**Background**

A small workshop builds laboratory equipment to order. University groups that study navigation ask it for a six-wheeled mobile robot with a laser scanner, to drive about their rooms and carry their experiments. Each robot goes to a single customer, who will add to it and repair it for years. It is a mid-priced research tool.

**Goals**

- Carry an exchangeable experiment of 15 kg, held by four M3 screws on a 76 mm square round a 60 mm cable opening.
- Drive at 0.2 m/s or more, and turn on the spot with the full load.
- Scan 180 degrees ahead, in a level plane 300 to 400 mm above the floor.
- Notice low obstacles up to 1 m ahead, and up to 0.2 m beside and behind.
- Run for 1.75 hours at an average of 70 W, and also from an outside 24 V source. Charging must not need the robot opened.
- Have an emergency stop within reach from above, which cuts the drives even when the computer hangs.
- Let wear in the drive be taken up with hand tools and the wheels on.

**Constraints**

- Volume: 4 robots a year.
- Size, with scanner: at most 600 mm long, 420 mm wide and 550 mm high.
- Mass without the experiment: at most 30 kg, so that two people can lift it.
- Ground clearance: at least 15 mm.
- Level indoor floors, dry but dusty.
- The customers' scanner is 155 mm wide, 156 mm deep and 185 mm high. It weighs 4.5 kg, needs 24 V and 20 W, and scans 63 mm above its foot, which has four M5 threads, 80 mm apart fore and aft and 110 mm across.
- The customers' computer is a 203 x 146 mm board with holes at 193 x 136 mm. It carries a second card of 90 x 96 mm.

## Design

## What turning asks of the drive

I size the drive for 45 kg: the 30 kg limit plus 15 kg of payload. Six wheels then carry 45 × 9.81 / 6 = 74 N each. The worst duty is turning on the spot, when the four end wheels scrub sideways.

With axles 155 mm apart, the scrubbing moment is 4 × 74 N × 0.155 m = 46 N m times the tyres' friction. Across a track of 336 mm and at a wheel radius of 50 mm, each side needs 46 / 0.336 × 0.05 = 6.8 N m times the friction. With the middle wheels unloaded, each end wheel's grip acts in line with the robot's centre, and this becomes 2 × 110.4 × 155/229 × 0.05 = 7.5 N m.

## The main choices

| Question | Chosen | Alternative | Why it loses |
|---|---|---|---|
| How to turn | Run the two sides at different speeds | Steer the end wheels | To turn on the spot they must stand at 43°. Each then reaches 44 mm to both sides of its middle: 336 + 88 = 424 mm overall, over the 420 limit, and 19 mm into the drive unit |
| How to drive six wheels | One motor a side, with toothed belts | A motor for each wheel | Four more gearmotors add 4 × 0.7 = 2.8 kg and need four more bridges. Smaller ones would leave a wheel that alone has grip short of torque |
| Where to put the scanner | On a stand over the middle axle | Straight on the deck | The deck is at 220 mm, so the scan plane would be at 283 mm, under the 300 asked |
| What carries the axles | Plate walls 8 mm thick | Folded 2 mm sheet | A bearing is 6 mm wide, so sheet needs twelve added housings |

The price of the first choice is tyre wear and wheel counts that drift in turns. The scanner has to correct them.

## Two motors and two batteries in one belly

Each side is a closed drive unit: two walls 60 mm apart with axles, belts and encoder between them, shielded from dust. The right unit is the left one turned half round. Each motor reaches 55 mm past the centre plane, so this turn puts one behind the batteries and the other ahead of them. The batteries, 2 × 65 = 130 mm wide, fill the 134 mm gap, with foam at each side.

## Torque through the belts

The gearmotor gives 5 N m at 60 rpm, and 6.2 N m at the current limit. An AT5 belt from 22 to 28 teeth makes this 5 × 28/22 × 0.96 = 6.1 N m rated and 7.6 N m peak. That serves friction up to 6.1 / 6.8 = 0.9, or 1.1 for short turns. Without this step the rated torque would serve only 5 / 6.8 = 0.74. Speed is 60 × 22/28 = 47 rpm, or 0.25 m/s.

At the limit the motor belt pulls 6.2 N m / 17.5 mm = 354 N. Its ten teeth in mesh should bear about 550 N, an estimate still to be tested. If the driven wheel leaves the floor, the next belt carries 7.6 / 0.0207 = 367 N.

The belt runs 55 mm from the gearbox's face. A countershaft on two bearings in its own carrier takes the pull, and the gearbox gives only torque.

Each axle-to-axle belt has a roller on its toothed side. Two screws in the outer wall, halfway between the wheels, clamp the roller's slide, and a set screw in the floor jacks it up. The motor's carrier slides by ±2 mm for its own belt.

## Axles on a frame without springs

On an uneven floor the robot can rock on its middle pair, with 45 × 9.81 / 2 = 221 N on each wheel. If it is pushed sideways at a friction of 0.9, another 199 N acts at the tyre. At the inboard end of the wheel's keyway the 12 mm axle sees 221 × 22 + 199 × 50 = 14,800 N mm. On a section modulus of about 132 mm³ that is 112 N/mm² in bending, or about 120 with the drive's torque. The keyway's notch about doubles that, to 240 of the roughly 300 N/mm² that C45 steel bears in reversed bending. The outer 6901 bearing takes (221 × 96 + 199 × 50) / 66 = 472 N, about a third of its static rating.

## Deck, stand and scanner

The mirror's axis stands over the middle of the robot. Turning on the spot then turns the scan without shifting it. Two folded cheeks and a 4 mm plate lift the scanner 70 mm, and the scan plane to 353 mm.

The experiment sits on a 6 mm deck, screwed down 266 mm apart. Its moment is 150 N × 266 / 4 = 10 N m. Even if only the 30 mm of metal left in a 90 mm strip round the opening carries it, the stress is 10,000 / 180 = 56 N/mm².

## Seeing what the scan passes over

Eighteen infrared rangefinders look out 99 to 113 mm above the floor: eleven ahead, two at each side and three behind. The front ones alternate between short range (3 to 30 cm) and long range (10 to 120 cm). All sit behind slots. At front and rear, most of the short ones' blind 3 cm so lies inside the robot's outline; at the sides, less than half.

## Supply, stop and cables

Two 12 V, 9 Ah lead-acid batteries hold 216 Wh. The duty takes 70 × 1.75 = 123 Wh. A changeover switch selects batteries or outside supply, and one inlet takes both that supply and the charger.

The stop button breaks a relay's coil. Relay and transistor both cut the motor bridges, without the computer. The button's top is 15 mm above the plugs on the deck.

Leads cross the drive units through rubber-lined holes in line, above the axle belts. No cable crosses a moving joint. Folded screens on the units' lids shield the motors.

## Pieces for four robots a year

Nothing here repays a mould or a die. Plate and sheet are cut from drawings, and round parts are turned from bar.

| Pieces | Material | Process, and what it asks |
|---|---|---|
| Drive unit walls | 6061-T6, 8 mm | Milled; pockets from one face, threads in the edges |
| Frame sides, bulkheads, rear deck, slides, stand plate | 6061-T6, 4 to 8 mm | Laser cut, then drilled and tapped |
| Front deck | 6061-T6, 6 mm | Cut; pockets and bevel milled |
| Floors, lids, tray, rails, panels, housing, cheeks | 5052-H32, mostly 2 mm | Laser cut and folded; floors 5 mm |
| Motor carriers, hubs, caps, posts, rollers | 6061-T6 | Turned; flanges and hexagons milled |
| Axles, countershafts | C45 | Turned, keyways milled, seats ground |
| Tensioner pins | Stainless 303 | Turned |
| Rail and housing posts | Brass C360 | Turned from hexagon bar |
| Bumper face | 5052-H32 | Cut flat, rolled, painted |
| Window, deck cover | Acrylic, acetal | Cut from sheet |
| Bumper and scanner blocks | 6061-T6 | Milled from flat bar |
| Battery pads and cushion | EPDM rubber, foam | Cut from sheet |
| Controller, power and sensor boards | FR4 | Etched and soldered |

Wheels, gearmotors, pulleys, belts, bearings, encoders, batteries, radio, rangefinders, fans and switches are bought.

## Putting it together and getting back in

1. Build each drive unit on its outer wall: bearings, axles, pulleys and slack belts. Close it with the inner wall and slide the motor in from the inboard side.
2. Join the units with the belly tray, then with front and rear bulkheads. The dowel holes are reamed through bulkheads and outer walls together, with the chassis level, so that all six wheels touch.
3. Add rangefinders, bumpers, rails, batteries, rear housing and the electronics platform.
4. Close with panels, decks and window, then fit wheels and scanner.

## Check against the brief

| Target | Verdict |
|---|---|
| 15 kg experiment | Met: 56 N/mm² in the deck, which yields at about 240; M3 threads and opening as asked |
| 0.2 m/s | Met: 0.25 m/s |
| Turn on the spot, loaded | Met by calculation up to a friction of 0.9, or 6.1 / 7.5 = 0.8 with the middle wheels unloaded; to be tested on carpet |
| Scan 180 degrees, at 300 to 400 mm | Met: 353 mm. An experiment more than about 120 mm high hides part of the view ahead |
| Low obstacles | Missed. The reach is enough: 1.18 m ahead, 0.29 m beside, 0.27 m behind. But things lower than about 95 mm ahead, or 110 mm beside and behind, pass under the beams. The long-range ones ahead and the short ones beside and behind must tilt down to meet the floor a little beyond 1 m and 0.2 m, through slots to suit. Halfway out, a beam beside the robot is still about 110 / 2 = 55 mm up, and a low thing there need not cross its far end first, so some of those added between the wheels must look down more steeply; how small a thing then stands out from the floor has to be tested |
| 1.75 h at 70 W | 123 / 216 = 57% of the nominal charge; to be tested, also with aged batteries. Emptied this fast, even new ones give only about 70 to 75%, and 7 Ah ones of the same size, about 0.8 kg lighter in all, would have to give 73% |
| Outside supply, closed charging | Met: one inlet for both, whose 10 A pins carry 8 A at full load |
| Customers' scanner and computer | Met: holes at 80 x 110 mm and 193 x 136 mm |
| Dusty rooms | Open: the fans need filters, and the bearings must be ordered sealed |
| Emergency stop | Within reach from above; the cut-off with the computer hung is to be tested |
| Drive adjusted with the wheels on | Met; for the motor belt, decks and platform come off first |
| 600 x 420 x 550 mm | Met: 515 x 380 x 475 mm over screw heads and hub caps |
| 30 kg | A tally of the pieces comes to about 28 kg. To be weighed |
| 15 mm clearance | Met: 20 mm, or 18 mm under the tensioners' set screws with the rollers at their lowest |
| Mid price | Not costed; parts and hours have to be priced |

Weak spots, all still open; the customers have yet to be asked:

- There is no holding brake, so the robot can roll on a slope. If the customers have ramps, each side needs one.
- A table leg can stand between two rangefinder beams, above all at the sides, where they are 298 mm apart. More rangefinders must go in there and behind, where they are 105 mm apart; their spacing has to be worked out, and whether the six inputs free on the sensor boards are enough. Ahead, the outermost long-range beams are 120 mm from the middle but the tyres reach 187 mm, so the corners need some too.
- The scanner's nose overhangs the experiment's seat, and leaves 70 mm of height there. For taller experiments the stand can rise by 47 mm.
- Changing batteries means lifting off decks and platform. The remedy would be a hatch in the belly, with the drive units' floors cut back beside it and battery leads long enough to come down with the batteries.
- A motor has only 6 mm between its terminals and the other drive unit. It comes out whole, but only once the two units are apart. To avoid that, it must be shorter and screwed on from inboard.

The model below still has the level rangefinders, two a side and three behind. They hold up its release, since their mounts and slots must be redrawn.

design.py (build123d, millimetres) builds the pieces and their assembly, and ends with product, the parts list, where each made piece names the folder of its shop programs. Its other words: bodies: what moves as one, the first standing still; joins: how the copies of a body hold; joints: a tree, each at 0 in the pose drawn; couples: gears, screws, belts and cables; rolls: how it runs on the floor; cables: drawn only; order: each copy with the way it comes from, and how far; show: about six seconds of the product at work; along: threaded on before the wire is fixed; carries: the load of its use; yearly: how many are made in a year; spec: the ratings, loads, sizes and flows of such a product; drives: what moves each axis; tools: tool points with their payload; tolerances: datums, sizes and fits that matter, by piece. Part 1 of 5:

FILE: design.py
"""Elektron: a six-wheeled skid-steer research robot with a laser scanner. It faces -x; its left side is -y."""
import math
from collections import namedtuple

from build123d import *


# Side plates are drawn in x along the robot, y up from the floor and z outward; "out" is a distance from the centre plane.

# ---- Running gear
WHEEL_D, TYRE_W, WHEEL_OUT = 100, 38, 168
AXLE_Z, AXLE_PITCH = WHEEL_D / 2, 155
AXLES = (-AXLE_PITCH, 0, AXLE_PITCH)
AXLE_D, AXLE_END, SLIP, LEAD_IN = 12, 179.5, 0.03, 0.5
COLLAR_D, COLLAR_W = 15, 1.5
BEARING_D, BEARING_W, BEARING_LIP_D = 24, 6, 20  # 6901
OUTER_SEAT_D, INNER_SEAT_D = BEARING_D, BEARING_D + 0.01  # 24 JS7; 24 H7, so that the inner wall draws off its bearings by hand
Circlip = namedtuple("Circlip", "groove slot thickness lug back lug_width gap hole")
AXLE_CLIP = Circlip(11.5, 1.1, 1, 3.3, 1.8, 3.4, 3.3, 1.7)  # DIN 471 12 x 1
GROOVE_D, GROOVE_W = AXLE_CLIP.groove, AXLE_CLIP.slot
KEY_W, KEY_L, KEYWAY_DEPTH, HUB_KEYWAY = 4, 16, 2.5, 7.8  # DIN 6885 A 4 x 4 x 16
RIM_SOCKET, HUB_END, HUB_NOSE_D, HUB_NOSE_L, WHEEL_KEY_OUT = 19.3, 180, 15.5, 5, 154
HUB_AF, WEB_SQUEEZE = RIM_SOCKET + 0.04, 0.1  # the hub is pressed into the rim's hexagon, and the cap squeezes the rim's web
RIM_D, RIM_W, RIM_WEB, SPOKES, TREAD_BLOCKS = 62, 32, 4, 8, 20
CAP_D, CAP_H, CAP_EDGE, CAP_RECESS_D, CAP_RECESS = 23, 6, 2, 9, 5.2

# ---- Drive module
BODY_X, WALL_T = 210, 8
OUTER_OUT, INNER_OUT = 143, 67  # the module's two faces
ROOM_IN, ROOM_OUT = INNER_OUT + WALL_T, OUTER_OUT - WALL_T
WALL_BOTTOM, WALL_TOP, WALL_FOOT_X, WALL_SLOPE, WALL_CORNER_R = 25, 128, 186, 60, 10
FLOOR_T, FLOOR_R, FLOOR_LEG, LEDGE = 5, 8, 42.5, 12
POCKET_DEPTH, POCKET_R = 5, 6
OUTER_POCKETS = [(20, 66, 38, 110), (90, 130, 38, 98), (143, 183, 74, 104)]  # each way from the middle: x from, to, height from, to
INNER_POCKETS = [(-183, -143, 74, 104), (-130, -20, 38, 98), (20, 122, 38, 98)]
END_POSTS = [(-193, 79), (193, 79)]
TENSIONERS, SLIDE_SCREW_Z = [(-78, 78.5), (78, 78.5)], 41.5
POST_D, PILOT_D, PILOT_L, POST_TAP = 12, 10, 2, 12
SLIDE_W, SLIDE_T, SLIDE_BOTTOM, SLIDE_TOP, TAKE_UP = 20, 8, 32, 90, 2  # tensioners and motors slide up and down by TAKE_UP
ROLLER_D, ROLLER_L, ROLLER_SEAT_D, PIN_SPIGOT_L, PIN_END = 37.5, 18, BEARING_D - 0.01, 7.5, 1.5  # seats 24 M7
FLOOR_SCREWS_X, FRAME_SCREWS_X, LID_SCREWS_X = (-120, -40, 40, 120), (-180, -60, 60, 180), (-192, -80, 80, 192)
CLAMP_SCREW_X, PLATFORM_POST_X, PLATFORM_POST_OUT, TRAY_SCREW_X, TRAY_SCREW_OUT = 20, 127, 88, 110, 60.5
BULKHEAD_SCREWS_Z, DOWELS_Z = (90, 108), (74, 99)
DOWEL_D, DOWEL_L, DOWEL_IN, DOWEL_FIT = 4, 12, 7, 0.02  # tight in the wall and free in the bulkhead by DOWEL_FIT
OUTER_MID, INNER_MID = OUTER_OUT - WALL_T / 2, INNER_OUT + WALL_T / 2
WIRE_HOLE = (112, 113)  # in line through both walls
SMALL_GROMMET, LARGE_GROMMET, PANEL_GROMMET, GROMMET_LIP = (14, 10), (20, 16), (8, 5.6), 1.5  # hole and bore: the small one passes a rangefinder's plug, the large one an encoder's

# ---- Belt drive, AT5, 16 wide: from the motor to one end axle, and on from axle to axle
BELT_PITCH, BELT_W, BELT_LAND, BELT_BACK, BELT_TOOTH = 5, 16, 0.6, 0.9, 1.2
MOTOR_TEETH, DRIVE_TEETH, AXLE_TEETH, MOTOR_BELT_L, AXLE_BELT_L = 22, 28, 26, 225, 450
PULLEY_FACE, PULLEY_FLANGE, PULLEY_HUB_R, PULLEY_HUB_L = 19, 1, 13, 6
BELT_MID, PULLEY_L = PULLEY_FLANGE + PULLEY_FACE / 2, PULLEY_FACE + 2 * PULLEY_FLANGE + PULLEY_HUB_L
INNER_ROW, OUTER_ROW = (ROOM_OUT - COLLAR_W - n * PULLEY_L for n in (2, 1))
MOTOR_REACH = 49.8
MOTOR_AT = (AXLE_PITCH, AXLE_Z + MOTOR_REACH)
MOTOR_D, GEARBOX_L, MOTOR_CAN_L, MOTOR_BOSS_D, MOTOR_BOSS_H, MOTOR_PCD = 42, 50, 67, 25, 2.5, 32
MOTOR_SHAFT_D, MOTOR_SHAFT_L, MOTOR_KEY_W, MOTOR_KEYWAY_DEPTH, MOTOR_KEY_MID = 8, 22, 3, 1.8, 12  # DIN 6885 A 3 x 3 x 16
CARRIER_D, CARRIER_L, CARRIER_FLANGE, CARRIER_FLANGE_T, CARRIER_CLAMPS = 42, 39.5, (62, 46), 5, (50, 28)
MOTOR_FACE = INNER_OUT - CARRIER_FLANGE_T
SOCKET_BEARING_BORE, SOCKET_BEARING_W, SOCKET_BEARING_AT = 15, 5, 12  # 6802; its place is measured from the motor's face
SOCKET_AT, SOCKET_D, SOCKET_DEPTH, SOCKET_KEYWAY, SOCKET_RELIEF_D = 4, 17, 20, 5.4, 5
ENCODER_D, ENCODER_L, ENCODER_SCREW_R = 40, 17, 16
SCREEN_W, SCREEN_START, SCREEN_END, SCREEN_LEG = 44, -25, 58, 44
MOTOR_TORQUE, MOTOR_PEAK, MOTOR_RPM, BELT_EFFICIENCY, BELT_RATIO = 5, 6.2, 60, 0.96, DRIVE_TEETH / MOTOR_TEETH

# ---- Frame and covers
SHEET, PLATE = 2, 6
BEND = 2 * SHEET  # outside radius of the bends
RAIL_TOP, RAIL_BOTTOM, RAIL_OUT, RAIL_X = 130, 103, 182, 215
RAIL_SCREWS = [(x, 117.5) for x in (-204, 0, 204)]
SIDE_EYES = [(-149, 112.5), (149, 112.5)]
EYE_SLOT = (30, 10.5)
SPACER_AF, SPACER_L, SPACER_STUD, SPACER_TAP, SPACER_RELIEF = 8, RAIL_OUT - SHEET - OUTER_OUT, 8, 10, (3.9, 1.3)
BODY_OUT = OUTER_OUT + SHEET
STRIP_TOP = 153
STRIP_SCREWS = [(x, 137.5) for x in (-203, -116, -91, -12, 0, 12, 91, 116, 203)]
UPRIGHT_SCREWS = [(x, 189.5) for x in (-12, 0, 12)]
FRAME_TOP, UPRIGHT_W, UPRIGHT_TOP = 145, 38, 198
DECK_TOP, DECK_FRONT, DECK_SEAM, DECK_BEVEL = 220, -146, 104, 4.5
DECK_UNDER = DECK_TOP - PLATE
DECK_SCREW_OUT, DECK_SCREWS_X, REAR_DECK_SCREW_X, SEAM_SCREW_X = 133, (-135, -94, 0, 95), 203, 112
PANEL_FLANGE, PANEL_FLANGE_FROM = 17, -142
DECK_POCKETS, DECK_POCKET_DEPTH = [(-22, 92, 4, 68), (-22, 92, -68, -4), (-114, -48, 52, 116), (-114, -48, -116, -52)], 3
RAKE_FOOT = 148  # where the 45 degree front meets the body's end
FAN_AT, FAN_PITCH, GRILLE_R = (-58, 183), 32, 19
PORT_AT, PORT_OPENING, PORT_SIZE, PORT_T, PORT_SCREW = (150, 183), (84, 43), (110, 50), 3, 50
VGA_X, MINI_DINS, MINI_DIN_PITCH = -25, [(8.5, 11), (8.5, -11)], 24
DSUB_PITCH, DSUB_OPENING = 25, (19.6, 11)  # D-sub, shell size E
WINDOW_T, WINDOW_FROM, WINDOW_TO, WINDOW_SCREW = 3, 6, 89, 82  # measured up the slope
STRAP_Y, STRAP_W, STRAP_T, STRAP_END, STRAP_LEG, STRAP_SCREWS_X = 117, 12, 1.5, -118, 22, (-135, -124)
ANGLE_FOOT, ANGLE_SCREWS_Y, ANGLE_SCREW_Z = 15, (-92, 0, 92), 141.5
SEAT_X, SEAT_PITCH, SEAT_D, COVER_SIZE, COVER_T = -80, 76, 60, 90, 5
BULKHEAD_X, BULKHEAD_BOTTOM, EAR_OUT, EAR_TOP = BODY_X + PLATE, 66, 172, 127

# ---- Bumpers
BUMPER_BOTTOM, BUMPER_TOP = 70, RAIL_TOP - SHEET
FACE_X, FACE_R, FACE_T = 250.5, 1660, 1.5  # inside of the curved face
BLOCK_IN, BLOCK_SCREW_OUT, BLOCK_SCREWS_Z, FACE_SCREW_OUT, FACE_SCREWS_Z = 162, 167, (80, 104), 174, (83, 115)
FRONT_EYE_Z, FRONT_EYE_PITCH, FRONT_SLOT_W, SHORT_SLOT, LONG_SLOT = 99, 30, 12, 34, 44
FRONT_EYES = [n * FRONT_EYE_PITCH for n in range(-5, 6)]  # short and long range in turn
EYE_PITCH = 37  # Sharp GP2 rangefinder
TOP_OUTLINE = [(-248, RAIL_OUT), (-255, 135), (-257, 60)]
LIP_OUTLINE = [(-248, RAIL_OUT), (-253, 128), (-254, 60)]
RIM_SCREWS = [(-244, y) for y in (-88, 0, 88)]
FOOT_SCREWS = [(-222, y) for y in (-138, -46, 46, 138)]
RIB_SCREWS_Y = (-110, 0, 110)
REAR_BUMPER_X, REAR_BUMPER_BOTTOM = 243, 90
REAR_EYES = [(y, 110) for y in (-105, 0, 105)]
REAR_BLOCK_SCREWS_Z, REAR_CORNER_SCREW_OUT, REAR_CORNER_SCREW_Z, REAR_UNDER_SCREW_X = (98, 108), 175, 118, 229

# ---- Scanner and its stand
STAND_X, STAND_OUT, STAND_TOP, STAND_FOOT, STAND_HEAD, STAND_FLANGE = 29, 118, 286, 148, 110, 36
STAND_WINDOW, STAND_WINDOW_Z, STAND_PLATE_T = (94, 42), 255, 4
STAND_SCREW_OUT, STAND_TOP_SCREW, STAND_FOOT_SCREW = 94, 39, 20
SCANNER_Z = STAND_TOP + STAND_PLATE_T
SCANNER_W, SCANNER_H, SCANNER_NOSE, SCANNER_CORNER, SCANNER_SEAM, SCANNER_BACK = 155, 185, -63, -55, 45, 93
SCANNER_FOOT, SCANNER_BROW, SCANNER_THROAT, SCAN_PLANE, HOOD_R = 10, 115, 36, 63, 62
SCANNER_SCREWS = [(x, y) for x in (-10, 70) for y in (-55, 55)]
SIDE_BLOCK, SIDE_BLOCK_Z, SIDE_BLOCK_OUT, SIDE_BLOCK_SCREW, SIDE_BLOCK_HOLE = (35, 100, 10), 95, 72, (-11, 41), (-14, 15.5)
HOOK_END, HOOK_SLANT, HOOK_W, HOOK_DEPTH, HOOK_RUN = (-11, 0), -45, 10, 4, 26  # the groove by which a block hangs on a bracket's pin

# ---- Rear housing and deck fittings
HOUSING_X = BULKHEAD_X + SPACER_L
HOUSING_SCREWS = [(y, z) for y in (-128, 128) for z in (140, 209)]
RADIO, RADIO_Y, RADIO_TOP, RADIO_SCREW = (28, 148, 100), 38, 245, 55
RADIO_X, ANTENNA_Y, RADIO_LAN_Y, RADIO_DC_Y = BULKHEAD_X + RADIO[0] / 2, 81, 20, -10
LAN_SOCKET, GROMMETS = (228, -98), [(241, -116), (226, -66), (230, -46)]
GROMMET_SLOT = 5  # a lead with its plugs on is laid in from the front edge
PAN_AT, PAN_SIZE, PAN_DEPTH, PAN_EAR, PAN_SCREW_INSET = (-89, 171), (94, 42), 14, 9, 4  # the controls lie this deep in the housing's face
CONTROLS_Y, ROCKER_Z, LAMP_Z, INLET_AT = (-56, -73, -90), 164, 183, (-116, PAN_AT[1])
ROCKERS, LAMPS = ([(y, z) for y in CONTROLS_Y] for z in (ROCKER_Z, LAMP_Z))
STOP_AT, PEDESTAL_D, PEDESTAL_H, PEDESTAL_BORE, PEDESTAL_TOP, STOP_WIRE_HOLE = (142, 124), 40, 32, 28, 3, 24  # behind the stand
DECK_DSUBS = [(135, -116, 0), (175, -116, 0), (188, -65, 0), (188, -45, 0), (200, -92, 90), (124, 95, 0)]  # x, y, turn
DECK_LAMPS, CARD_SLOT, CARD_SCREW, SCANNER_SOCKET = [(162, -26), (162, -42)], (138, -69), 30, (128, 62)

# ---- Power and control
BATTERY, BATTERY_PAD, SIDE_PAD, CUSHION = (151, 65, 94), (136, 18, 2), (30, 20, 3), (40, 120, 10)
PAD_PITCH, PULL_STRAP_W, PULL_STRAP_T, PULL_LOOP_D, PULL_LOOP_Z = 43, 20, 1, 24, 58
BATTERY_Z = WALL_BOTTOM + SHEET + BATTERY_PAD[2]
PLATFORM, PLATFORM_POST_L = (330, 220), 15
PLATFORM_Z = RAIL_TOP + PLATFORM_POST_L
STANDOFF_L, BOARD_T = 10, 1.6
PC_X, PC_SIZE, PC_HOLES, CARD_STACK = -40, (203, 146), (193, 136), 15.24  # EBX and PC/104
GRABBER_X, GRABBER_SIZE, GRABBER_HOLES = 40, (90, 96), (80, 86)
CONTROLLER_X, CONTROLLER_SIZE, CONTROLLER_HOLES = 114, (98, 110), (90, 102)
POWER_AT, POWER_SIZE, POWER_HOLES, POWER_POST_L = (45, 172), (130, 72), (122, 64), 8
SENSOR_BOARD_SIZE, SENSOR_BOARD_HOLES = (50, 60), (42, 52)
SENSOR_BOARDS_AT, INCLINOMETER_AT = [(-152, -33), (-152, 33), (152, -33)], (152, 33)
# The keyed JST sockets on each board
Socket = namedtuple("Socket", "at turn series ways")
PIN_PITCH = {"PH": 2, "XH": 2.5, "VH": 3.96}
CONTROLLER_PLUGS = {
    "supply": Socket((43, 0), 90, "VH", 2), "stop": Socket((44, 13), 90, "XH", 2), "left motor": Socket((22, -47), 0, "VH", 2), "right motor": Socket((22, 47), 180, "VH", 2),
    "left encoder": Socket((-20, -49), 0, "XH", 5), "right encoder": Socket((-20, 49), 0, "XH", 5), "bus": Socket((-43, -22), 90, "XH", 4), "serial": Socket((-43, 22), 90, "XH", 3),
    "lamp": Socket((44, -38), 90, "PH", 2),
}
POWER_PLUGS = {  # VH carries only the 24 V of the main circuit; each other outlet has a shrouded socket that takes no other lead
    "battery": Socket((46, -28), 180, "VH", 2), "inlet": Socket((58, -19), -90, "VH", 2), "main switch": Socket((58, 12), -90, "VH", 3), "drives": Socket((26, -28), 0, "VH", 2),
    "charger": Socket((33, -11), -90, "XH", 2), "scanner": Socket((9, -30), 0, "XH", 3), "fans": Socket((-23, -30), 0, "XH", 4), "radio": Socket((-6, -30), 0, "XH", 5), "pc": Socket((-46, -30), 0, "XH", 6),
    "pc switch": Socket((36, 30), 0, "PH", 2), "scanner switch": Socket((26, 30), 0, "PH", 2), "deck lamp": Socket((48, 30), 0, "PH", 3), "lamps": Socket((12, 30), 0, "PH", 4), "camera": Socket((-28, -13), 0, "PH", 5),
}
SENSOR_PLUGS = [Socket((x, y), 90, "PH", 3) for x in (-20.5, -13.5) for y in (-15, -5, 5, 15)]
SENSOR_BUS_PLUGS = [Socket((20.5, y), 90, "XH", 4) for y in (-9, 9)]

# ---- Holes and bends
UP, DOWN = (0, 0, 1), (0, 0, -1)
RISE, SINK = (Align.CENTER, Align.CENTER, Align.MIN), (Align.CENTER, Align.CENTER, Align.MAX)
THREAD_PITCH = {2.5: 0.45, 3: 0.5, 4: 0.7, 5: 0.8, 6: 1}
CLEARANCE = {2.5: 2.9, 3: 3.4, 4: 4.5, 5: 5.5, 6: 6.6}
CLINCH_HOLE = {3: 4.2, 4: 5.4}
SUNK_HEAD = 2.24  # ISO 10642
Bore = namedtuple("Bore", "kind size at way depth")  # kind: plain or reamed (size is the diameter), clear, sunk, tap (through) or blind (tapped)


def bores(kind, size, points, z, depth=None, way=DOWN):
    """Holes that start at height z of a plate; without a depth they run down to its underside."""
    return [Bore(kind, size, Vector(x, y, z), Vector(way), depth or z) for x, y in points]


def edge_bores(kind, size, points, way, depth):
    return [Bore(kind, size, Vector(p), Vector(way), depth) for p in points]


def seen_from(place, holes):
    """Holes that are laid out on the robot, in the coordinates of the piece that stands at place."""
    plane = Plane(place)
    return [h._replace(at=plane.to_local_coords(h.at), way=plane.to_local_coords(plane.origin + h.way)) for h in holes]


def bore_diameter(hole):
    return CLEARANCE[hole.size] if hole.kind in ("clear", "sunk") else hole.size


def tap_drill_depth(hole):
    return hole.depth + 3 * THREAD_PITCH[hole.size]


def drill(holes):
    """Cuts the holes into the part that is being built."""
    for shape in dict.fromkeys((h.kind, h.size, h.depth) for h in holes):
        alike = [h for h in holes if (h.kind, h.size, h.depth) == shape]
        hole = alike[0]
        with Locations(*[Plane(h.at, z_dir=h.way) for h in alike]):
            Cylinder(bore_diameter(hole) / 2, hole.depth, align=RISE, mode=Mode.SUBTRACT)
            if hole.kind == "sunk":
                head = SUNK_HEAD * hole.size / 2
                Cone(head, 1, head - 1, align=RISE, mode=Mode.SUBTRACT)
            if hole.kind == "blind":
                Cylinder((hole.size - THREAD_PITCH[hole.size]) / 2, tap_drill_depth(hole), align=RISE, mode=Mode.SUBTRACT)


def flange(a, b, leg, angle=90, t=SHEET, radius=None, wings=0):
    """Folds a flange along the edge from a to b of a sheet that lies on z = 0, left of that edge. A positive angle folds up."""
    radius, turn, sign = radius or t, math.radians(abs(angle)), math.copysign(1, angle)
    along = (Vector(b) - Vector(a)).normalized()
    plane = Plane(Vector(*b, t / 2), x_dir=(along.Y, -along.X, 0), z_dir=-along)
    length = (Vector(b) - Vector(a)).length

    def point(r, swept, run=0):
        return r * math.sin(swept) + run * math.cos(swept), sign * (radius + t / 2 - r * math.cos(swept) + run * math.sin(swept))

    with BuildSketch(plane) as knee:
        with BuildLine():
            for r in (radius, radius + t):
                ThreePointArc(point(r, 0), point(r, turn / 2), point(r, turn))
            for swept in (0, turn):
                Line(point(radius, swept), point(radius + t, swept))
        make_face()
    extrude(knee.sketch, amount=length, dir=-along)
    with BuildSketch(plane.offset(-wings)) as straight:
        Polygon(point(radius, turn), point(radius + t, turn), point(radius + t, turn, leg), point(radius, turn, leg), align=None)
    extrude(straight.sketch, amount=length + 2 * wings, dir=-along)


def span(x0, x1, y0, y1, radius=0, mode=Mode.ADD):
    """A rectangle between limits, in the sketch that is being built."""
    with Locations(((x0 + x1) / 2, (y0 + y1) / 2)):
        RectangleRounded(x1 - x0, y1 - y0, radius, mode=mode) if radius else Rectangle(x1 - x0, y1 - y0, mode=mode)


def corners(size, centre=(0, 0)):
    return [(centre[0] + i * size[0] / 2, centre[1] + j * size[1] / 2) for i in (-1, 1) for j in (-1, 1)]


def polar(radius, degrees, centre=(0, 0)):
    return centre[0] + radius * math.cos(math.radians(degrees)), centre[1] + radius * math.sin(math.radians(degrees))


def both_x(points):
    return [(s * x, y) for x, y in points for s in (-1, 1)]


def both_y(points):
    return [(x, s * y) for x, y in points for s in (-1, 1)]


def pair(centre, pitch, turn=0):
    return [polar(s * pitch / 2, turn, centre) for s in (-1, 1)]


def turned(profile, mode=Mode.ADD):
    """Revolves (radius, z) corners about z, in the part that is being built."""
    with BuildSketch(Plane.XZ) as section:
        Polygon(*profile, align=None)
    revolve(section.sketch, Axis.Z, mode=mode)


# ---- Frames of reference
HALVES = [Rot(0, 0, 0), Rot(0, 0, 180)]  # the right drive module is the left one, turned half round
LEFT, RIGHT = SIDES = [half * Location(Plane.XZ) for half in HALVES]
REAR, FRONT = [half * Location(Plane.YZ) for half in HALVES]
RAKE = Location(Plane((-BODY_X, 0, RAKE_FOOT), x_dir=(0, -1, 0), z_dir=(-1, 0, 1)))
FLIP = Rot(0, 180, 0)


# ======== Drive module

def wall_outline():
    shoulder = WALL_BOTTOM + (BODY_X - WALL_FOOT_X) * math.tan(math.radians(WALL_SLOPE))
    with BuildSketch() as outline:
        Polygon((-WALL_FOOT_X, WALL_BOTTOM), (WALL_FOOT_X, WALL_BOTTOM), (BODY_X, shoulder), (BODY_X, WALL_TOP), (-BODY_X, WALL_TOP), (-BODY_X, shoulder), align=None)
        fillet(outline.vertices().group_by(Axis.Y)[0], WALL_CORNER_R)
    return outline.sketch


def wall_pockets(limits):
    with BuildSketch() as pockets:
        for pocket in limits:
            span(*pocket, POCKET_R)
    return pockets.sketch


def take_up_slots(points, width):
    with BuildSketch() as slots:
        with Locations(*points):
            SlotCenterToCenter(2 * TAKE_UP, width, rotation=90)
    return slots.sketch


AXLE_POINTS = [(x, AXLE_Z) for x in AXLES]
MOTOR_CLAMPS, MOTOR_OPENING = corners(CARRIER_CLAMPS, MOTOR_AT), CARRIER_D + 0.4
MOTOR_SCREWS = [polar(MOTOR_PCD / 2, a) for a in (45, 135, 225, 315)]
TENSIONER_SCREWS = TENSIONERS + [(x, SLIDE_SCREW_Z) for x, _ in TENSIONERS]
ENCODER_SCREWS = pair(AXLE_POINTS[0], 2 * ENCODER_SCREW_R)
SIDE_EYE_POSTS = [p for eye in SIDE_EYES for p in pair(eye, EYE_PITCH)]
WIRE_HOLES = both_x([WIRE_HOLE])
OUTER_WALL_POCKETS = OUTER_POCKETS + [(-x1, -x0, z0, z1) for x0, x1, z0, z1 in OUTER_POCKETS]


def wall_seats(seat_d):
    return [
        *bores("plain", seat_d, AXLE_POINTS, WALL_T, BEARING_W),
        *bores("plain", BEARING_LIP_D, AXLE_POINTS, WALL_T),
        *bores("plain", PILOT_D, END_POSTS, WALL_T, PILOT_L + 0.3),  # the posts set the walls to each other
    ]


def wall_edge_holes(top):
    return [
        *edge_bores("blind", 3, [(x, WALL_BOTTOM, WALL_T / 2) for x in FLOOR_SCREWS_X], (0, 1, 0), 8),
        *edge_bores("blind", 4, [(x, WALL_TOP, WALL_T / 2) for x in top], (0, -1, 0), 10),
        *[h for s in (-1, 1) for h in edge_bores("blind", 4, [(s * BODY_X, z, WALL_T / 2) for z in BULKHEAD_SCREWS_Z], (-s, 0, 0), 12)],
    ]


OUTER_WALL_EDGE_HOLES = [
    *wall_edge_holes(FRAME_SCREWS_X),
    *[h for s in (-1, 1) for h in edge_bores("reamed", DOWEL_D - DOWEL_FIT, [(s * BODY_X, z, WALL_T / 2) for z in DOWELS_Z], (-s, 0, 0), DOWEL_IN + 2)],
]
INNER_WALL_EDGE_HOLES = [
    *wall_edge_holes((-CLAMP_SCREW_X, CLAMP_SCREW_X, *LID_SCREWS_X)),
    *edge_bores("clear", 4, [(MOTOR_AT[0], WALL_TOP, WALL_T / 2)], (0, -1, 0), WALL_TOP - MOTOR_AT[1] - CARRIER_D / 2),
]
OUTER_WALL_HOLES = [
    *bores("sunk", 5, END_POSTS, 0, WALL_T, UP),
    *bores("tap", 5, RAIL_SCREWS, WALL_T),
    *bores("tap", 3, SIDE_EYE_POSTS, WALL_T),
]
INNER_WALL_HOLES = [
    *bores("sunk", 5, END_POSTS, 0, WALL_T, UP),
    *bores("sunk", 3, ENCODER_SCREWS, 0, WALL_T, UP),
    *bores("tap", 4, MOTOR_CLAMPS, WALL_T),
]


def make_outer_wall():
    with BuildPart() as wall:
        extrude(wall_outline(), amount=WALL_T)
        extrude(Pos(0, 0, WALL_T) * wall_pockets(OUTER_WALL_POCKETS), amount=-POCKET_DEPTH, mode=Mode.SUBTRACT)
        extrude(take_up_slots(TENSIONER_SCREWS, CLEARANCE[5]), amount=WALL_T, mode=Mode.SUBTRACT)  # under the washers
        drill(wall_seats(OUTER_SEAT_D) + bores("plain", SMALL_GROMMET[0], WIRE_HOLES, WALL_T) + OUTER_WALL_HOLES + OUTER_WALL_EDGE_HOLES)
        chamfer([e for e in wall.edges().filter_by(GeomType.CIRCLE).group_by(Axis.Z)[-1] if round(2 * e.radius, 1) in (BEARING_D, PILOT_D)], 0.3)
    return wall.part


def make_inner_wall():
    with BuildPart() as wall:
        extrude(wall_outline(), amount=WALL_T)
        extrude(Pos(0, 0, WALL_T) * wall_pockets(INNER_POCKETS), amount=-POCKET_DEPTH, mode=Mode.SUBTRACT)
        extrude(take_up_slots([MOTOR_AT], MOTOR_OPENING), amount=WALL_T, mode=Mode.SUBTRACT)
        drill(wall_seats(INNER_SEAT_D) + bores("plain", LARGE_GROMMET[0], WIRE_HOLES, WALL_T) + INNER_WALL_HOLES + INNER_WALL_EDGE_HOLES)
        chamfer([e for e in wall.edges().filter_by(GeomType.CIRCLE).group_by(Axis.Z)[-1] if round(2 * e.radius, 1) in (BEARING_D, PILOT_D)], 0.3)
    return wall.part


FLOOR_X = WALL_FOOT_X - FLOOR_R * math.tan(math.radians(WALL_SLOPE / 2))
FLOOR_SCREWS = [(x, -out) for x in FLOOR_SCREWS_X for out in (INNER_MID, OUTER_MID)]
TRAY_SCREWS = both_x([(TRAY_SCREW_X, -TRAY_SCREW_OUT)])
TENSIONER_JACKS = [(x, SLIDE_T / 2 - ROOM_OUT) for x, _ in TENSIONERS]
MODULE_FLOOR_HOLES = bores("sunk", 3, FLOOR_SCREWS, 0, FLOOR_T, UP) + bores("sunk", 4, TRAY_SCREWS, 0, FLOOR_T, UP) + bores("tap", 4, TENSIONER_JACKS, 0, FLOOR_T, UP)


def make_module_floor():
    outer, inner = -OUTER_OUT, LEDGE - INNER_OUT
    with BuildPart() as floor:
        with BuildSketch():
            span(-FLOOR_X, FLOOR_X, outer, inner)
        extrude(amount=FLOOR_T)
        flange((FLOOR_X, outer), (FLOOR_X, inner), FLOOR_LEG, WALL_SLOPE, FLOOR_T, FLOOR_R)
        flange((-FLOOR_X, inner), (-FLOOR_X, outer), FLOOR_LEG, WALL_SLOPE, FLOOR_T, FLOOR_R)
        drill(MODULE_FLOOR_HOLES)
    return floor.part


FRAME_SCREWS = [(x, -OUTER_MID) for x in FRAME_SCREWS_X]
PLATFORM_POSTS = both_x([(PLATFORM_POST_X, -PLATFORM_POST_OUT)])
CLAMP_SCREWS, LID_SCREWS = both_x([(CLAMP_SCREW_X, -INNER_MID)]), [(x, -INNER_MID) for x in LID_SCREWS_X]
MOTOR_JACK, JACK_ACCESS_D = (MOTOR_AT[0], -INNER_MID), 8
MODULE_LID_HOLES = bores("clear", 4, FRAME_SCREWS + LID_SCREWS + CLAMP_SCREWS, SHEET) + bores("plain", CLINCH_HOLE[4], PLATFORM_POSTS, SHEET) + bores("plain", JACK_ACCESS_D, [MOTOR_JACK], SHEET)


def make_module_lid():  # its tongue folds down beside the motor's can as a screen, and leaves room for a key at the motor's clamp screws
    near, far = MOTOR_AT[0] - SCREEN_W / 2, MOTOR_AT[0] + SCREEN_W / 2
    with BuildPart() as lid:
        with BuildSketch():
            span(-BODY_X + 0.3, BODY_X - 0.3, -OUTER_OUT, -INNER_OUT)
            span(near, far, -INNER_OUT, SCREEN_END)
        extrude(amount=SHEET)
        flange((far, SCREEN_START), (far, SCREEN_END), SCREEN_LEG, -90)
        flange((near, SCREEN_END), (near, SCREEN_START), SCREEN_LEG, -90)
        drill(MODULE_LID_HOLES)
    return lid.part


BOSS_RECESS_D, BOSS_RECESS, SOCKET_BEARING_END = MOTOR_BOSS_D + 0.05, SOCKET_BEARING_AT - 0.5, SOCKET_BEARING_AT + SOCKET_BEARING_W
MOTOR_CARRIER_HOLES = [
    *bores("clear", 4, MOTOR_SCREWS, CARRIER_L),
    *edge_bores("tap", 4, [(0, CARRIER_D / 2, INNER_MID - MOTOR_FACE)], (0, -1, 0), (CARRIER_D - BOSS_RECESS_D) / 2 + 0.3),
]


def carrier_flange():
    with BuildSketch() as outline:
        RectangleRounded(*CARRIER_FLANGE, 8)
    return outline.sketch


def make_motor_carrier():
    """It bears the countershaft, so that the belt doesn't pull on the gearbox. A screw through the wall's top edge draws it up, and four screws in slots clamp it."""
    r, recess, seat, lip = CARRIER_D / 2, BOSS_RECESS_D / 2, BEARING_D / 2, BEARING_LIP_D / 2
    with BuildPart() as carrier:
        extrude(carrier_flange(), amount=CARRIER_FLANGE_T)
        turned([(0, 0), (r, 0), (r, CARRIER_L - LEAD_IN), (r - LEAD_IN, CARRIER_L), (0, CARRIER_L)])
        turned([(0, 0), (recess + 0.3, 0), (recess, 0.3), (recess, BOSS_RECESS - recess + seat), (seat, BOSS_RECESS), (seat, SOCKET_BEARING_END), (lip, SOCKET_BEARING_END),
                (lip, CARRIER_L - BEARING_W), (seat, CARRIER_L - BEARING_W), (seat, CARRIER_L - 0.3), (seat + 0.3, CARRIER_L), (0, CARRIER_L)], Mode.SUBTRACT)
        extrude(take_up_slots(corners(CARRIER_CLAMPS), CLEARANCE[4]), amount=CARRIER_FLANGE_T, mode=Mode.SUBTRACT)
        drill(MOTOR_CARRIER_HOLES)
    return carrier.part


COUNTER_START = MOTOR_FACE + SOCKET_AT
COUNTER_L, COUNTER_COLLAR, COUNTER_SEAT_END = OUTER_ROW + PULLEY_L - COUNTER_START, SOCKET_BEARING_AT - SOCKET_AT, SOCKET_BEARING_END - SOCKET_AT
COUNTER_STEP, COUNTER_GROOVE = CARRIER_L - SOCKET_AT - BEARING_W - 0.5, CARRIER_L - SOCKET_AT + 0.2
SOCKET_RELIEF_Z = SOCKET_DEPTH - SOCKET_RELIEF_D / 2
COUNTERSHAFT_HOLES = edge_bores("plain", SOCKET_RELIEF_D, [(SOCKET_BEARING_BORE / 2, 0, SOCKET_RELIEF_Z)], (-1, 0, 0), SOCKET_BEARING_BORE / 2 - 2)  # the broach runs out here


def keyways(places, width=KEY_W):
    with BuildSketch() as slots:
        with Locations(*[(0, z) for z in places]):
            SlotOverall(KEY_L, width, rotation=90)
    return slots.sketch


def countershaft_keyway():
    return keyways([COUNTER_L - PULLEY_L / 2])


def make_countershaft():  # its keyed socket takes the gearbox's shaft
    r, slip, seat, bore = AXLE_D / 2, (AXLE_D - SLIP) / 2, SOCKET_BEARING_BORE / 2, MOTOR_SHAFT_D / 2
    with BuildPart() as shaft:
        turned([(0, SOCKET_DEPTH), (bore, SOCKET_DEPTH), (bore, 0.3), (bore + 0.3, 0), (SOCKET_D / 2, 0), (SOCKET_D / 2, COUNTER_COLLAR), (seat, COUNTER_COLLAR), (seat, COUNTER_SEAT_END),
                (seat - SLIP, COUNTER_SEAT_END), (seat - SLIP, COUNTER_STEP - LEAD_IN), (seat - SLIP - LEAD_IN, COUNTER_STEP), (r, COUNTER_STEP), (r, COUNTER_GROOVE), (GROOVE_D / 2, COUNTER_GROOVE),
                (GROOVE_D / 2, COUNTER_GROOVE + GROOVE_W), (slip, COUNTER_GROOVE + GROOVE_W), (slip, COUNTER_L - LEAD_IN), (slip - LEAD_IN, COUNTER_L), (0, COUNTER_L)])
        Cylinder(bore - 0.1, SOCKET_DEPTH + 0.7, align=RISE, mode=Mode.SUBTRACT)  # drilled deeper than reamed
        extrude(Plane.YZ.offset(r - KEYWAY_DEPTH) * countershaft_keyway(), amount=KEYWAY_DEPTH, mode=Mode.SUBTRACT)
        with BuildSketch():
            span(0, SOCKET_KEYWAY, -MOTOR_KEY_W / 2, MOTOR_KEY_W / 2)
        extrude(amount=SOCKET_RELIEF_Z, mode=Mode.SUBTRACT)
        drill(COUNTERSHAFT_HOLES)
    return shaft.part


AXLE_START = ROOM_IN - BEARING_W
AXLE_L, AXLE_TAP = AXLE_END - AXLE_START, 13
AXLE_GROOVE = BEARING_W + 0.2
AXLE_COLLAR = ROOM_OUT - COLLAR_W - AXLE_START
AXLE_SEAT_END = AXLE_COLLAR + COLLAR_W + BEARING_W
KEYS_OUT = [row + PULLEY_L / 2 for row in (INNER_ROW, OUTER_ROW)] + [WHEEL_KEY_OUT]


def axle_keyways():
    return keyways([out - AXLE_START for out in KEYS_OUT])


def make_axle():
    r, slip = AXLE_D / 2, (AXLE_D - SLIP) / 2
    with BuildPart() as axle:
        turned([(0, 0), (r - LEAD_IN, 0), (r, LEAD_IN), (r, AXLE_GROOVE), (GROOVE_D / 2, AXLE_GROOVE), (GROOVE_D / 2, AXLE_GROOVE + GROOVE_W),
                (slip, AXLE_GROOVE + GROOVE_W), (slip, AXLE_COLLAR), (COLLAR_D / 2, AXLE_COLLAR), (COLLAR_D / 2, AXLE_COLLAR + COLLAR_W),
                (r, AXLE_COLLAR + COLLAR_W), (r, AXLE_SEAT_END), (slip, AXLE_SEAT_END), (slip, AXLE_L - LEAD_IN), (slip - LEAD_IN, AXLE_L), (0, AXLE_L)])
        extrude(Plane.YZ.offset(r - KEYWAY_DEPTH) * axle_keyways(), amount=KEYWAY_DEPTH, mode=Mode.SUBTRACT)
        drill(bores("blind", 5, [(0, 0)], AXLE_L, AXLE_TAP))
    return axle.part


HUB_START = ROOM_OUT + BEARING_W
HUB_L = HUB_END - HUB_START


def hub_hexagon():
    with BuildSketch() as hexagon:
        RegularPolygon(HUB_AF / 2, 6, major_radius=False)
    return hexagon.sketch


def make_wheel_hub():  # its nose clamps the bearing against the axle's collar
    with BuildPart() as hub:
        extrude(Pos(0, 0, HUB_NOSE_L) * hub_hexagon(), amount=HUB_L - HUB_NOSE_L)
        Cone(HUB_AF / 2 + HUB_L, HUB_AF / 2, HUB_L, align=RISE, mode=Mode.INTERSECT)
        Cylinder(HUB_NOSE_D / 2, HUB_NOSE_L, align=RISE)
        Cylinder(AXLE_D / 2, HUB_L, align=RISE, mode=Mode.SUBTRACT)
        chamfer([e for e in hub.edges().filter_by(GeomType.CIRCLE) if abs(e.radius - AXLE_D / 2) < 0.01], 0.3)
        with BuildSketch():
            span(0, HUB_KEYWAY, -KEY_W / 2, KEY_W / 2)
        extrude(amount=HUB_L, mode=Mode.SUBTRACT)
    return hub.part


CAP_SPIGOT_D, CAP_SPIGOT_L = 15, RIM_WEB - WEB_SQUEEZE
CAP_L = CAP_SPIGOT_L + CAP_H


def make_hub_cap():  # it clamps the rim's web on the hub; the short spigot keeps the screw from crushing the plastic
    with BuildPart() as cap:
        turned([(CLEARANCE[5] / 2, 0), (CAP_SPIGOT_D / 2 - 0.3, 0), (CAP_SPIGOT_D / 2, 0.3), (CAP_SPIGOT_D / 2, CAP_SPIGOT_L), (CAP_D / 2, CAP_SPIGOT_L), (CAP_D / 2, CAP_L - CAP_EDGE),
                (CAP_D / 2 - CAP_EDGE, CAP_L), (CAP_RECESS_D / 2, CAP_L), (CAP_RECESS_D / 2, CAP_L - CAP_RECESS), (CLEARANCE[5] / 2, CAP_L - CAP_RECESS)])
    return cap.part


ROOM_W = ROOM_OUT - ROOM_IN
POST_L = ROOM_W + 2 * PILOT_L


def make_wall_post():
    pilot = (PILOT_D - SLIP) / 2
    with BuildPart() as post:
        turned([(0, 0), (pilot - 0.3, 0), (pilot, 0.3), (pilot, PILOT_L), (POST_D / 2, PILOT_L), (POST_D / 2, POST_L - PILOT_L), (pilot, POST_L - PILOT_L), (pilot, POST_L - 0.3), (pilot - 0.3, POST_L), (0, POST_L)])
        drill(bores("blind", 5, [(0, 0)], POST_L, POST_TAP) + bores("blind", 5, [(0, 0)], 0, POST_TAP, UP))
    return post.part


TENSIONER_SLIDE_HOLES = bores("reamed", AXLE_D, [(0, TENSIONERS[0][1])], SLIDE_T) + bores("tap", 5, [(0, SLIDE_SCREW_Z)], SLIDE_T)


def make_tensioner_slide():
    """The two screws in the outer wall clamp it. With them eased, a set screw in the floor jacks it up: one turn takes up 0.5 mm of belt."""
    with BuildPart() as slide:
        with BuildSketch():
            span(-SLIDE_W / 2, SLIDE_W / 2, SLIDE_BOTTOM, SLIDE_TOP, 4)
        extrude(amount=SLIDE_T)
        drill(TENSIONER_SLIDE_HOLES)
    return slide.part


PIN_FOOT = ROOM_OUT - SLIDE_T + PIN_SPIGOT_L
PIN_SPIGOT_D, PIN_D, PIN_TAP = AXLE_D + 0.03, AXLE_D - 0.01, 10  # pressed into the slide; 12 g6 in the bearings
SHORT_SHOULDER, LONG_SHOULDER = (PIN_FOOT - row - BELT_MID - ROLLER_L / 2 for row in (OUTER_ROW, INNER_ROW))
PIN_GROOVE = ROLLER_L + 0.2  # from the shoulder


def tensioner_pin(shoulder):
    spigot, r, groove = PIN_SPIGOT_D / 2, PIN_D / 2, shoulder + PIN_GROOVE
    length = groove + GROOVE_W + PIN_END
    with BuildPart() as pin:
        turned([(0, 0), (spigot - LEAD_IN, 0), (spigot, LEAD_IN), (spigot, PIN_SPIGOT_L), (COLLAR_D / 2, PIN_SPIGOT_L), (COLLAR_D / 2, shoulder), (r, shoulder), (r, groove), (GROOVE_D / 2, groove),
                (GROOVE_D / 2, groove + GROOVE_W), (r, groove + GROOVE_W), (r, length - LEAD_IN), (r - LEAD_IN, length), (0, length)])
        drill(bores("blind", 5, [(0, 0)], 0, PIN_TAP, UP))
    return pin.part


def make_short_tensioner_pin():
    return tensioner_pin(SHORT_SHOULDER)


def make_long_tensioner_pin():
    return tensioner_pin(LONG_SHOULDER)


def make_tensioner_roller():  # it runs on the belt's toothed side, so that the cords are never bent backwards
    r, seat, lip = ROLLER_D / 2, ROLLER_SEAT_D / 2, BEARING_LIP_D / 2
    half = [(r, LEAD_IN), (r - LEAD_IN, 0), (seat + 0.3, 0), (seat, 0.3), (seat, BEARING_W), (lip, BEARING_W)]
    with BuildPart() as roller:
        turned(half + [(radius, ROLLER_L - z) for radius, z in half[::-1]])
    return roller.part


# ======== Frame

FRAME_SIDE_HOLES = [
    *bores("tap", 5, STRIP_SCREWS + UPRIGHT_SCREWS, WALL_T),
    *edge_bores("clear", 4, [(x, FRAME_TOP, WALL_T / 2) for x in FRAME_SCREWS_X], (0, -1, 0), FRAME_TOP - RAIL_TOP),
]


def make_frame_side():
    with BuildPart() as side:
        with BuildSketch() as outline:
            span(-BODY_X + 0.3, BODY_X - 0.3, RAIL_TOP, FRAME_TOP)
            span(-UPRIGHT_W / 2, UPRIGHT_W / 2, RAIL_TOP, UPRIGHT_TOP)
            fillet(outline.vertices().filter_by_position(Axis.X, -UPRIGHT_W, UPRIGHT_W).filter_by_position(Axis.Y, FRAME_TOP, UPRIGHT_TOP), 5)
        extrude(amount=WALL_T)
        drill(FRAME_SIDE_HOLES)
    return side.part


BULKHEAD_SCREWS = both_x([(out, z) for out in (INNER_MID, OUTER_MID) for z in BULKHEAD_SCREWS_Z])
DOWELS = both_x([(OUTER_MID, z) for z in DOWELS_Z])
FRONT_EYE_SCREWS = [p for y in FRONT_EYES for p in pair((y, FRONT_EYE_Z), EYE_PITCH, 90)]
RIBS_Z = (BUMPER_BOTTOM, BUMPER_TOP - PLATE)
RIB_SCREWS = [(y, z + PLATE / 2) for z in RIBS_Z for y in RIB_SCREWS_Y]
BLOCK_SCREWS = both_x([(BLOCK_SCREW_OUT, z) for z in BLOCK_SCREWS_Z])
FRONT_WIRE_SLOTS = both_x([(15, FRONT_EYE_Z), (45, FRONT_EYE_Z)])
FRONT_BULKHEAD_HOLES = [
    *bores("sunk", 4, BULKHEAD_SCREWS, PLATE),
    *bores("reamed", DOWEL_D + DOWEL_FIT, DOWELS, PLATE),
    *bores("tap", 3, FRONT_EYE_SCREWS, PLATE),
    *bores("sunk", 3, RIB_SCREWS, 0, PLATE, UP),
    *bores("clear", 4, BLOCK_SCREWS, PLATE),
]


def make_front_bulkhead():
    with BuildPart() as bulkhead:
        with BuildSketch():
            span(-OUTER_OUT, OUTER_OUT, BULKHEAD_BOTTOM, RAIL_TOP)
            span(-EAR_OUT, EAR_OUT, BUMPER_BOTTOM, EAR_TOP, 2)
            with Locations(*FRONT_WIRE_SLOTS):
                SlotOverall(40, 10, rotation=90, mode=Mode.SUBTRACT)
        extrude(amount=PLATE)
        drill(FRONT_BULKHEAD_HOLES)
    return bulkhead.part


REAR_EYE_SCREWS = [p for eye in REAR_EYES for p in pair(eye, EYE_PITCH)]
REAR_BLOCK_SCREWS = both_x([(BLOCK_SCREW_OUT, z) for z in REAR_BLOCK_SCREWS_Z])
RADIO_SCREWS = pair((RADIO_Y, 190), 2 * RADIO_SCREW)
POWER_POSTS = corners(POWER_HOLES, POWER_AT)
REAR_WIRE_HOLES, REAR_OPENING = both_x([(42, 118)]), ((-80, 175), (90, 56))
REAR_BULKHEAD_HOLES = [
    *bores("sunk", 4, BULKHEAD_SCREWS, PLATE),
    *bores("reamed", DOWEL_D + DOWEL_FIT, DOWELS, PLATE),
    *bores("tap", 3, REAR_EYE_SCREWS + POWER_POSTS, PLATE),
    *bores("tap", 5, HOUSING_SCREWS, PLATE),
    *bores("sunk", 4, RADIO_SCREWS, 0, PLATE, UP),
    *bores("clear", 4, REAR_BLOCK_SCREWS, PLATE),
    *bores("plain", SMALL_GROMMET[0], REAR_WIRE_HOLES, PLATE),
]


def make_rear_bulkhead():
    with BuildPart() as bulkhead:
        with BuildSketch():
            span(-OUTER_OUT, OUTER_OUT, BULKHEAD_BOTTOM, DECK_TOP)
            span(-BODY_OUT, BODY_OUT, BULKHEAD_BOTTOM, EAR_TOP)
            span(-BODY_OUT, BODY_OUT, RAIL_TOP + 0.3, DECK_TOP)
            span(-EAR_OUT, EAR_OUT, REAR_BUMPER_BOTTOM + SHEET, EAR_TOP, 2)
            with Locations(REAR_OPENING[0]):  # the rear panel's wiring passes here
                RectangleRounded(*REAR_OPENING[1], 8, mode=Mode.SUBTRACT)
        extrude(amount=PLATE)
        drill(REAR_BULKHEAD_HOLES)
    return bulkhead.part


TRAY_OUT = INNER_OUT - 0.5
TRAY_NUTS = both_y(TRAY_SCREWS)
TRAY_STANDOFFS = [p for at in SENSOR_BOARDS_AT + [INCLINOMETER_AT] for p in corners(SENSOR_BOARD_HOLES, at)]
BELLY_TRAY_HOLES = bores("plain", CLINCH_HOLE[4], TRAY_NUTS, SHEET) + bores("plain", CLINCH_HOLE[3], TRAY_STANDOFFS, SHEET)


def make_belly_tray():  # it lies on the ledges of both module floors
    end = FLOOR_X - 0.3
    with BuildPart() as tray:
        Box(2 * end, 2 * TRAY_OUT, SHEET, align=RISE)
        for s in (-1, 1):
            flange((s * end, -s * TRAY_OUT), (s * end, s * TRAY_OUT), FLOOR_LEG, WALL_SLOPE, radius=FLOOR_R - SHEET)
        drill(BELLY_TRAY_HOLES)
    return tray.part


def pad(size):
    with BuildPart() as sheet:
        with BuildSketch():
            RectangleRounded(*size[:2], 4)
        extrude(amount=size[2])
    return sheet.part


def make_battery_pad():  # two under each battery, with its pull strap between them
    return pad(BATTERY_PAD)


def make_battery_side_pad():  # squeezed by a third between a battery and the wall
    return pad(SIDE_PAD)


def make_battery_cushion():  # squeezed by 30% between the clamp and the batteries
    return pad(CUSHION)


BATTERY_CLAMP_HOLES = bores("clear", 4, both_y(CLAMP_SCREWS), SHEET)


def make_battery_clamp():  # four fingers reach down over the batteries' ends, between the terminals
    end, finger, middle = BATTERY[0] / 2 + 0.5 - SHEET, 10, BATTERY[1] / 2
    with BuildPart() as clamp:
        with BuildSketch():
            RectangleRounded(2 * CLAMP_SCREW_X + 16, 2 * INNER_MID + 14, 4)
            with Locations(*pair((0, 0), 2 * middle, 90)):
                Rectangle(2 * end, 2 * finger)
        extrude(amount=SHEET)
        for x, y in corners((2 * end, 2 * middle)):
            s = math.copysign(finger, x)
            flange((x, y - s), (x, y + s), 22, -90)
        drill(BATTERY_CLAMP_HOLES)
    return clamp.part


PC_POSTS = corners(PC_HOLES, (PC_X, 0)) + pair((PC_X, 0), PC_HOLES[1], 90)
CONTROLLER_POSTS = corners(CONTROLLER_HOLES, (CONTROLLER_X, 0))
PLATFORM_WIRE_SLOTS, PLATFORM_WIRE_SLOT = both_y([(88, 86)]), (56, 22)
PLATFORM_HOLES = [
    *bores("clear", 4, both_y(PLATFORM_POSTS), SHEET),
    *bores("plain", CLINCH_HOLE[3], PC_POSTS + CONTROLLER_POSTS, SHEET),
    *bores("plain", JACK_ACCESS_D, [MOTOR_JACK, (-MOTOR_JACK[0], -MOTOR_JACK[1])], SHEET),
]


def make_platform():  # it also screens the PC from the motors and the batteries
    x, y = PLATFORM[0] / 2, PLATFORM[1] / 2 - BEND
    with BuildPart() as platform:
        with BuildSketch():
            Rectangle(2 * x, 2 * y)
            with Locations(*PLATFORM_WIRE_SLOTS):
                SlotOverall(*PLATFORM_WIRE_SLOT, mode=Mode.SUBTRACT)
        extrude(amount=SHEET)
        for s in (-1, 1):
            flange((s * x, s * y), (-s * x, s * y), 9)
        drill(PLATFORM_HOLES)
    return platform.part


# ======== Sides

SIDE_RAIL_HOLES = bores("clear", 5, RAIL_SCREWS, SHEET)


def make_side_rail():
    top = RAIL_TOP - BEND
    with BuildPart() as rail:
        with BuildSketch():
            span(-RAIL_X, RAIL_X, RAIL_BOTTOM, top)
            with Locations(*SIDE_EYES):
                SlotOverall(*EYE_SLOT, mode=Mode.SUBTRACT)
        extrude(amount=SHEET)
        flange((RAIL_X, top), (-RAIL_X, top), RAIL_OUT - BEND - OUTER_OUT - 0.3, -90)
        drill(SIDE_RAIL_HOLES)
    return rail.part

def make_spacer_post():  # it is screwed in by its own stud before the rail or the rear housing goes on
    neck, relief = SPACER_RELIEF[0] / 2, SPACER_RELIEF[1]
    with BuildPart() as post:
        with BuildSketch():
            RegularPolygon(SPACER_AF / 2, 6, major_radius=False)
        extrude(amount=SPACER_L)
        turned([(0, 0), (neck, 0), (neck, -relief), (2.5, -relief), (2.5, LEAD_IN - SPACER_STUD), (2.5 - LEAD_IN, -SPACER_STUD), (0, -SPACER_STUD)])
        drill(bores("blind", 5, [(0, 0)], SPACER_L, SPACER_TAP))
    return post.part


SIDE_STRIP_HOLES = bores("clear", 5, STRIP_SCREWS, SHEET)


def make_side_strip():
    with BuildPart() as strip:
        with BuildSketch():
            span(-BODY_X, BODY_X - 0.3, RAIL_TOP + 0.3, STRIP_TOP, 0.5)
        extrude(amount=SHEET)
        drill(SIDE_STRIP_HOLES)
    return strip.part


def grille():
    """Three open sectors, with three curved slots between each two, round a centre hole."""
    with BuildSketch() as openings:
        Circle(GRILLE_R)
        Circle(7, mode=Mode.SUBTRACT)
        with BuildSketch(mode=Mode.INTERSECT):
            for a in (90, 210, 330):
                Polygon((0, 0), polar(30, a - 20), polar(30, a + 20), align=None)
        for a in (30, 150, 270):
            for r, reach in ((8, 15), (13, 25), (GRILLE_R - 1, 29)):
                SlotArc(Edge.make_three_point_arc(polar(r, a - reach), polar(r, a), polar(r, a + reach)), 2.2)
        Circle(4.2)
    return openings.sketch


FAN_SCREWS = corners((FAN_PITCH, FAN_PITCH), FAN_AT)
PORT_SCREWS = pair(PORT_AT, 2 * PORT_SCREW)
PANEL_NUTS_X = DECK_SCREWS_X + (SEAM_SCREW_X, REAR_DECK_SCREW_X)
PANEL_HOLES = [
    *bores("clear", 5, STRIP_SCREWS + UPRIGHT_SCREWS, SHEET),
    *bores("clear", 3, PORT_SCREWS, SHEET),
    *bores("sunk", 3, FAN_SCREWS, SHEET),
    *edge_bores("plain", CLINCH_HOLE[4], [(x, DECK_UNDER, DECK_SCREW_OUT - OUTER_OUT) for x in PANEL_NUTS_X], (0, -1, 0), SHEET),
]
RIGHT_PANEL_HOLES = [h._replace(at=Vector(-h.at.X, h.at.Y, h.at.Z)) for h in PANEL_HOLES]


def make_left_panel():
    top, rear = DECK_UNDER - BEND, BODY_X - 0.3
    with BuildPart() as panel:
        with BuildSketch():
            Polygon((-BODY_X, RAIL_TOP + 0.3), (rear, RAIL_TOP + 0.3), (rear, top), (top - RAKE_FOOT - BODY_X, top), (-BODY_X, RAKE_FOOT), align=None)
            with Locations(PORT_AT):
                RectangleRounded(*PORT_OPENING, 5, mode=Mode.SUBTRACT)
        extrude(amount=SHEET)
        extrude(Pos(*FAN_AT) * grille(), amount=SHEET, dir=UP, mode=Mode.SUBTRACT)
        flange((rear, top), (PANEL_FLANGE_FROM, top), PANEL_FLANGE, -90)
        drill(PANEL_HOLES)
    return panel.part


def make_right_panel():
    with BuildPart() as panel:
        add(mirror(make_left_panel(), about=Plane.YZ, mode=Mode.PRIVATE))
    return panel.part


VGA_POSTS = pair((VGA_X, 0), DSUB_PITCH, 90)
MINI_DIN_SCREWS = [p for at in MINI_DINS for p in pair(at, MINI_DIN_PITCH)]
HATCH_PANE_HOLES = bores("tap", 3, pair((0, 0), 2 * PORT_SCREW), PORT_T)
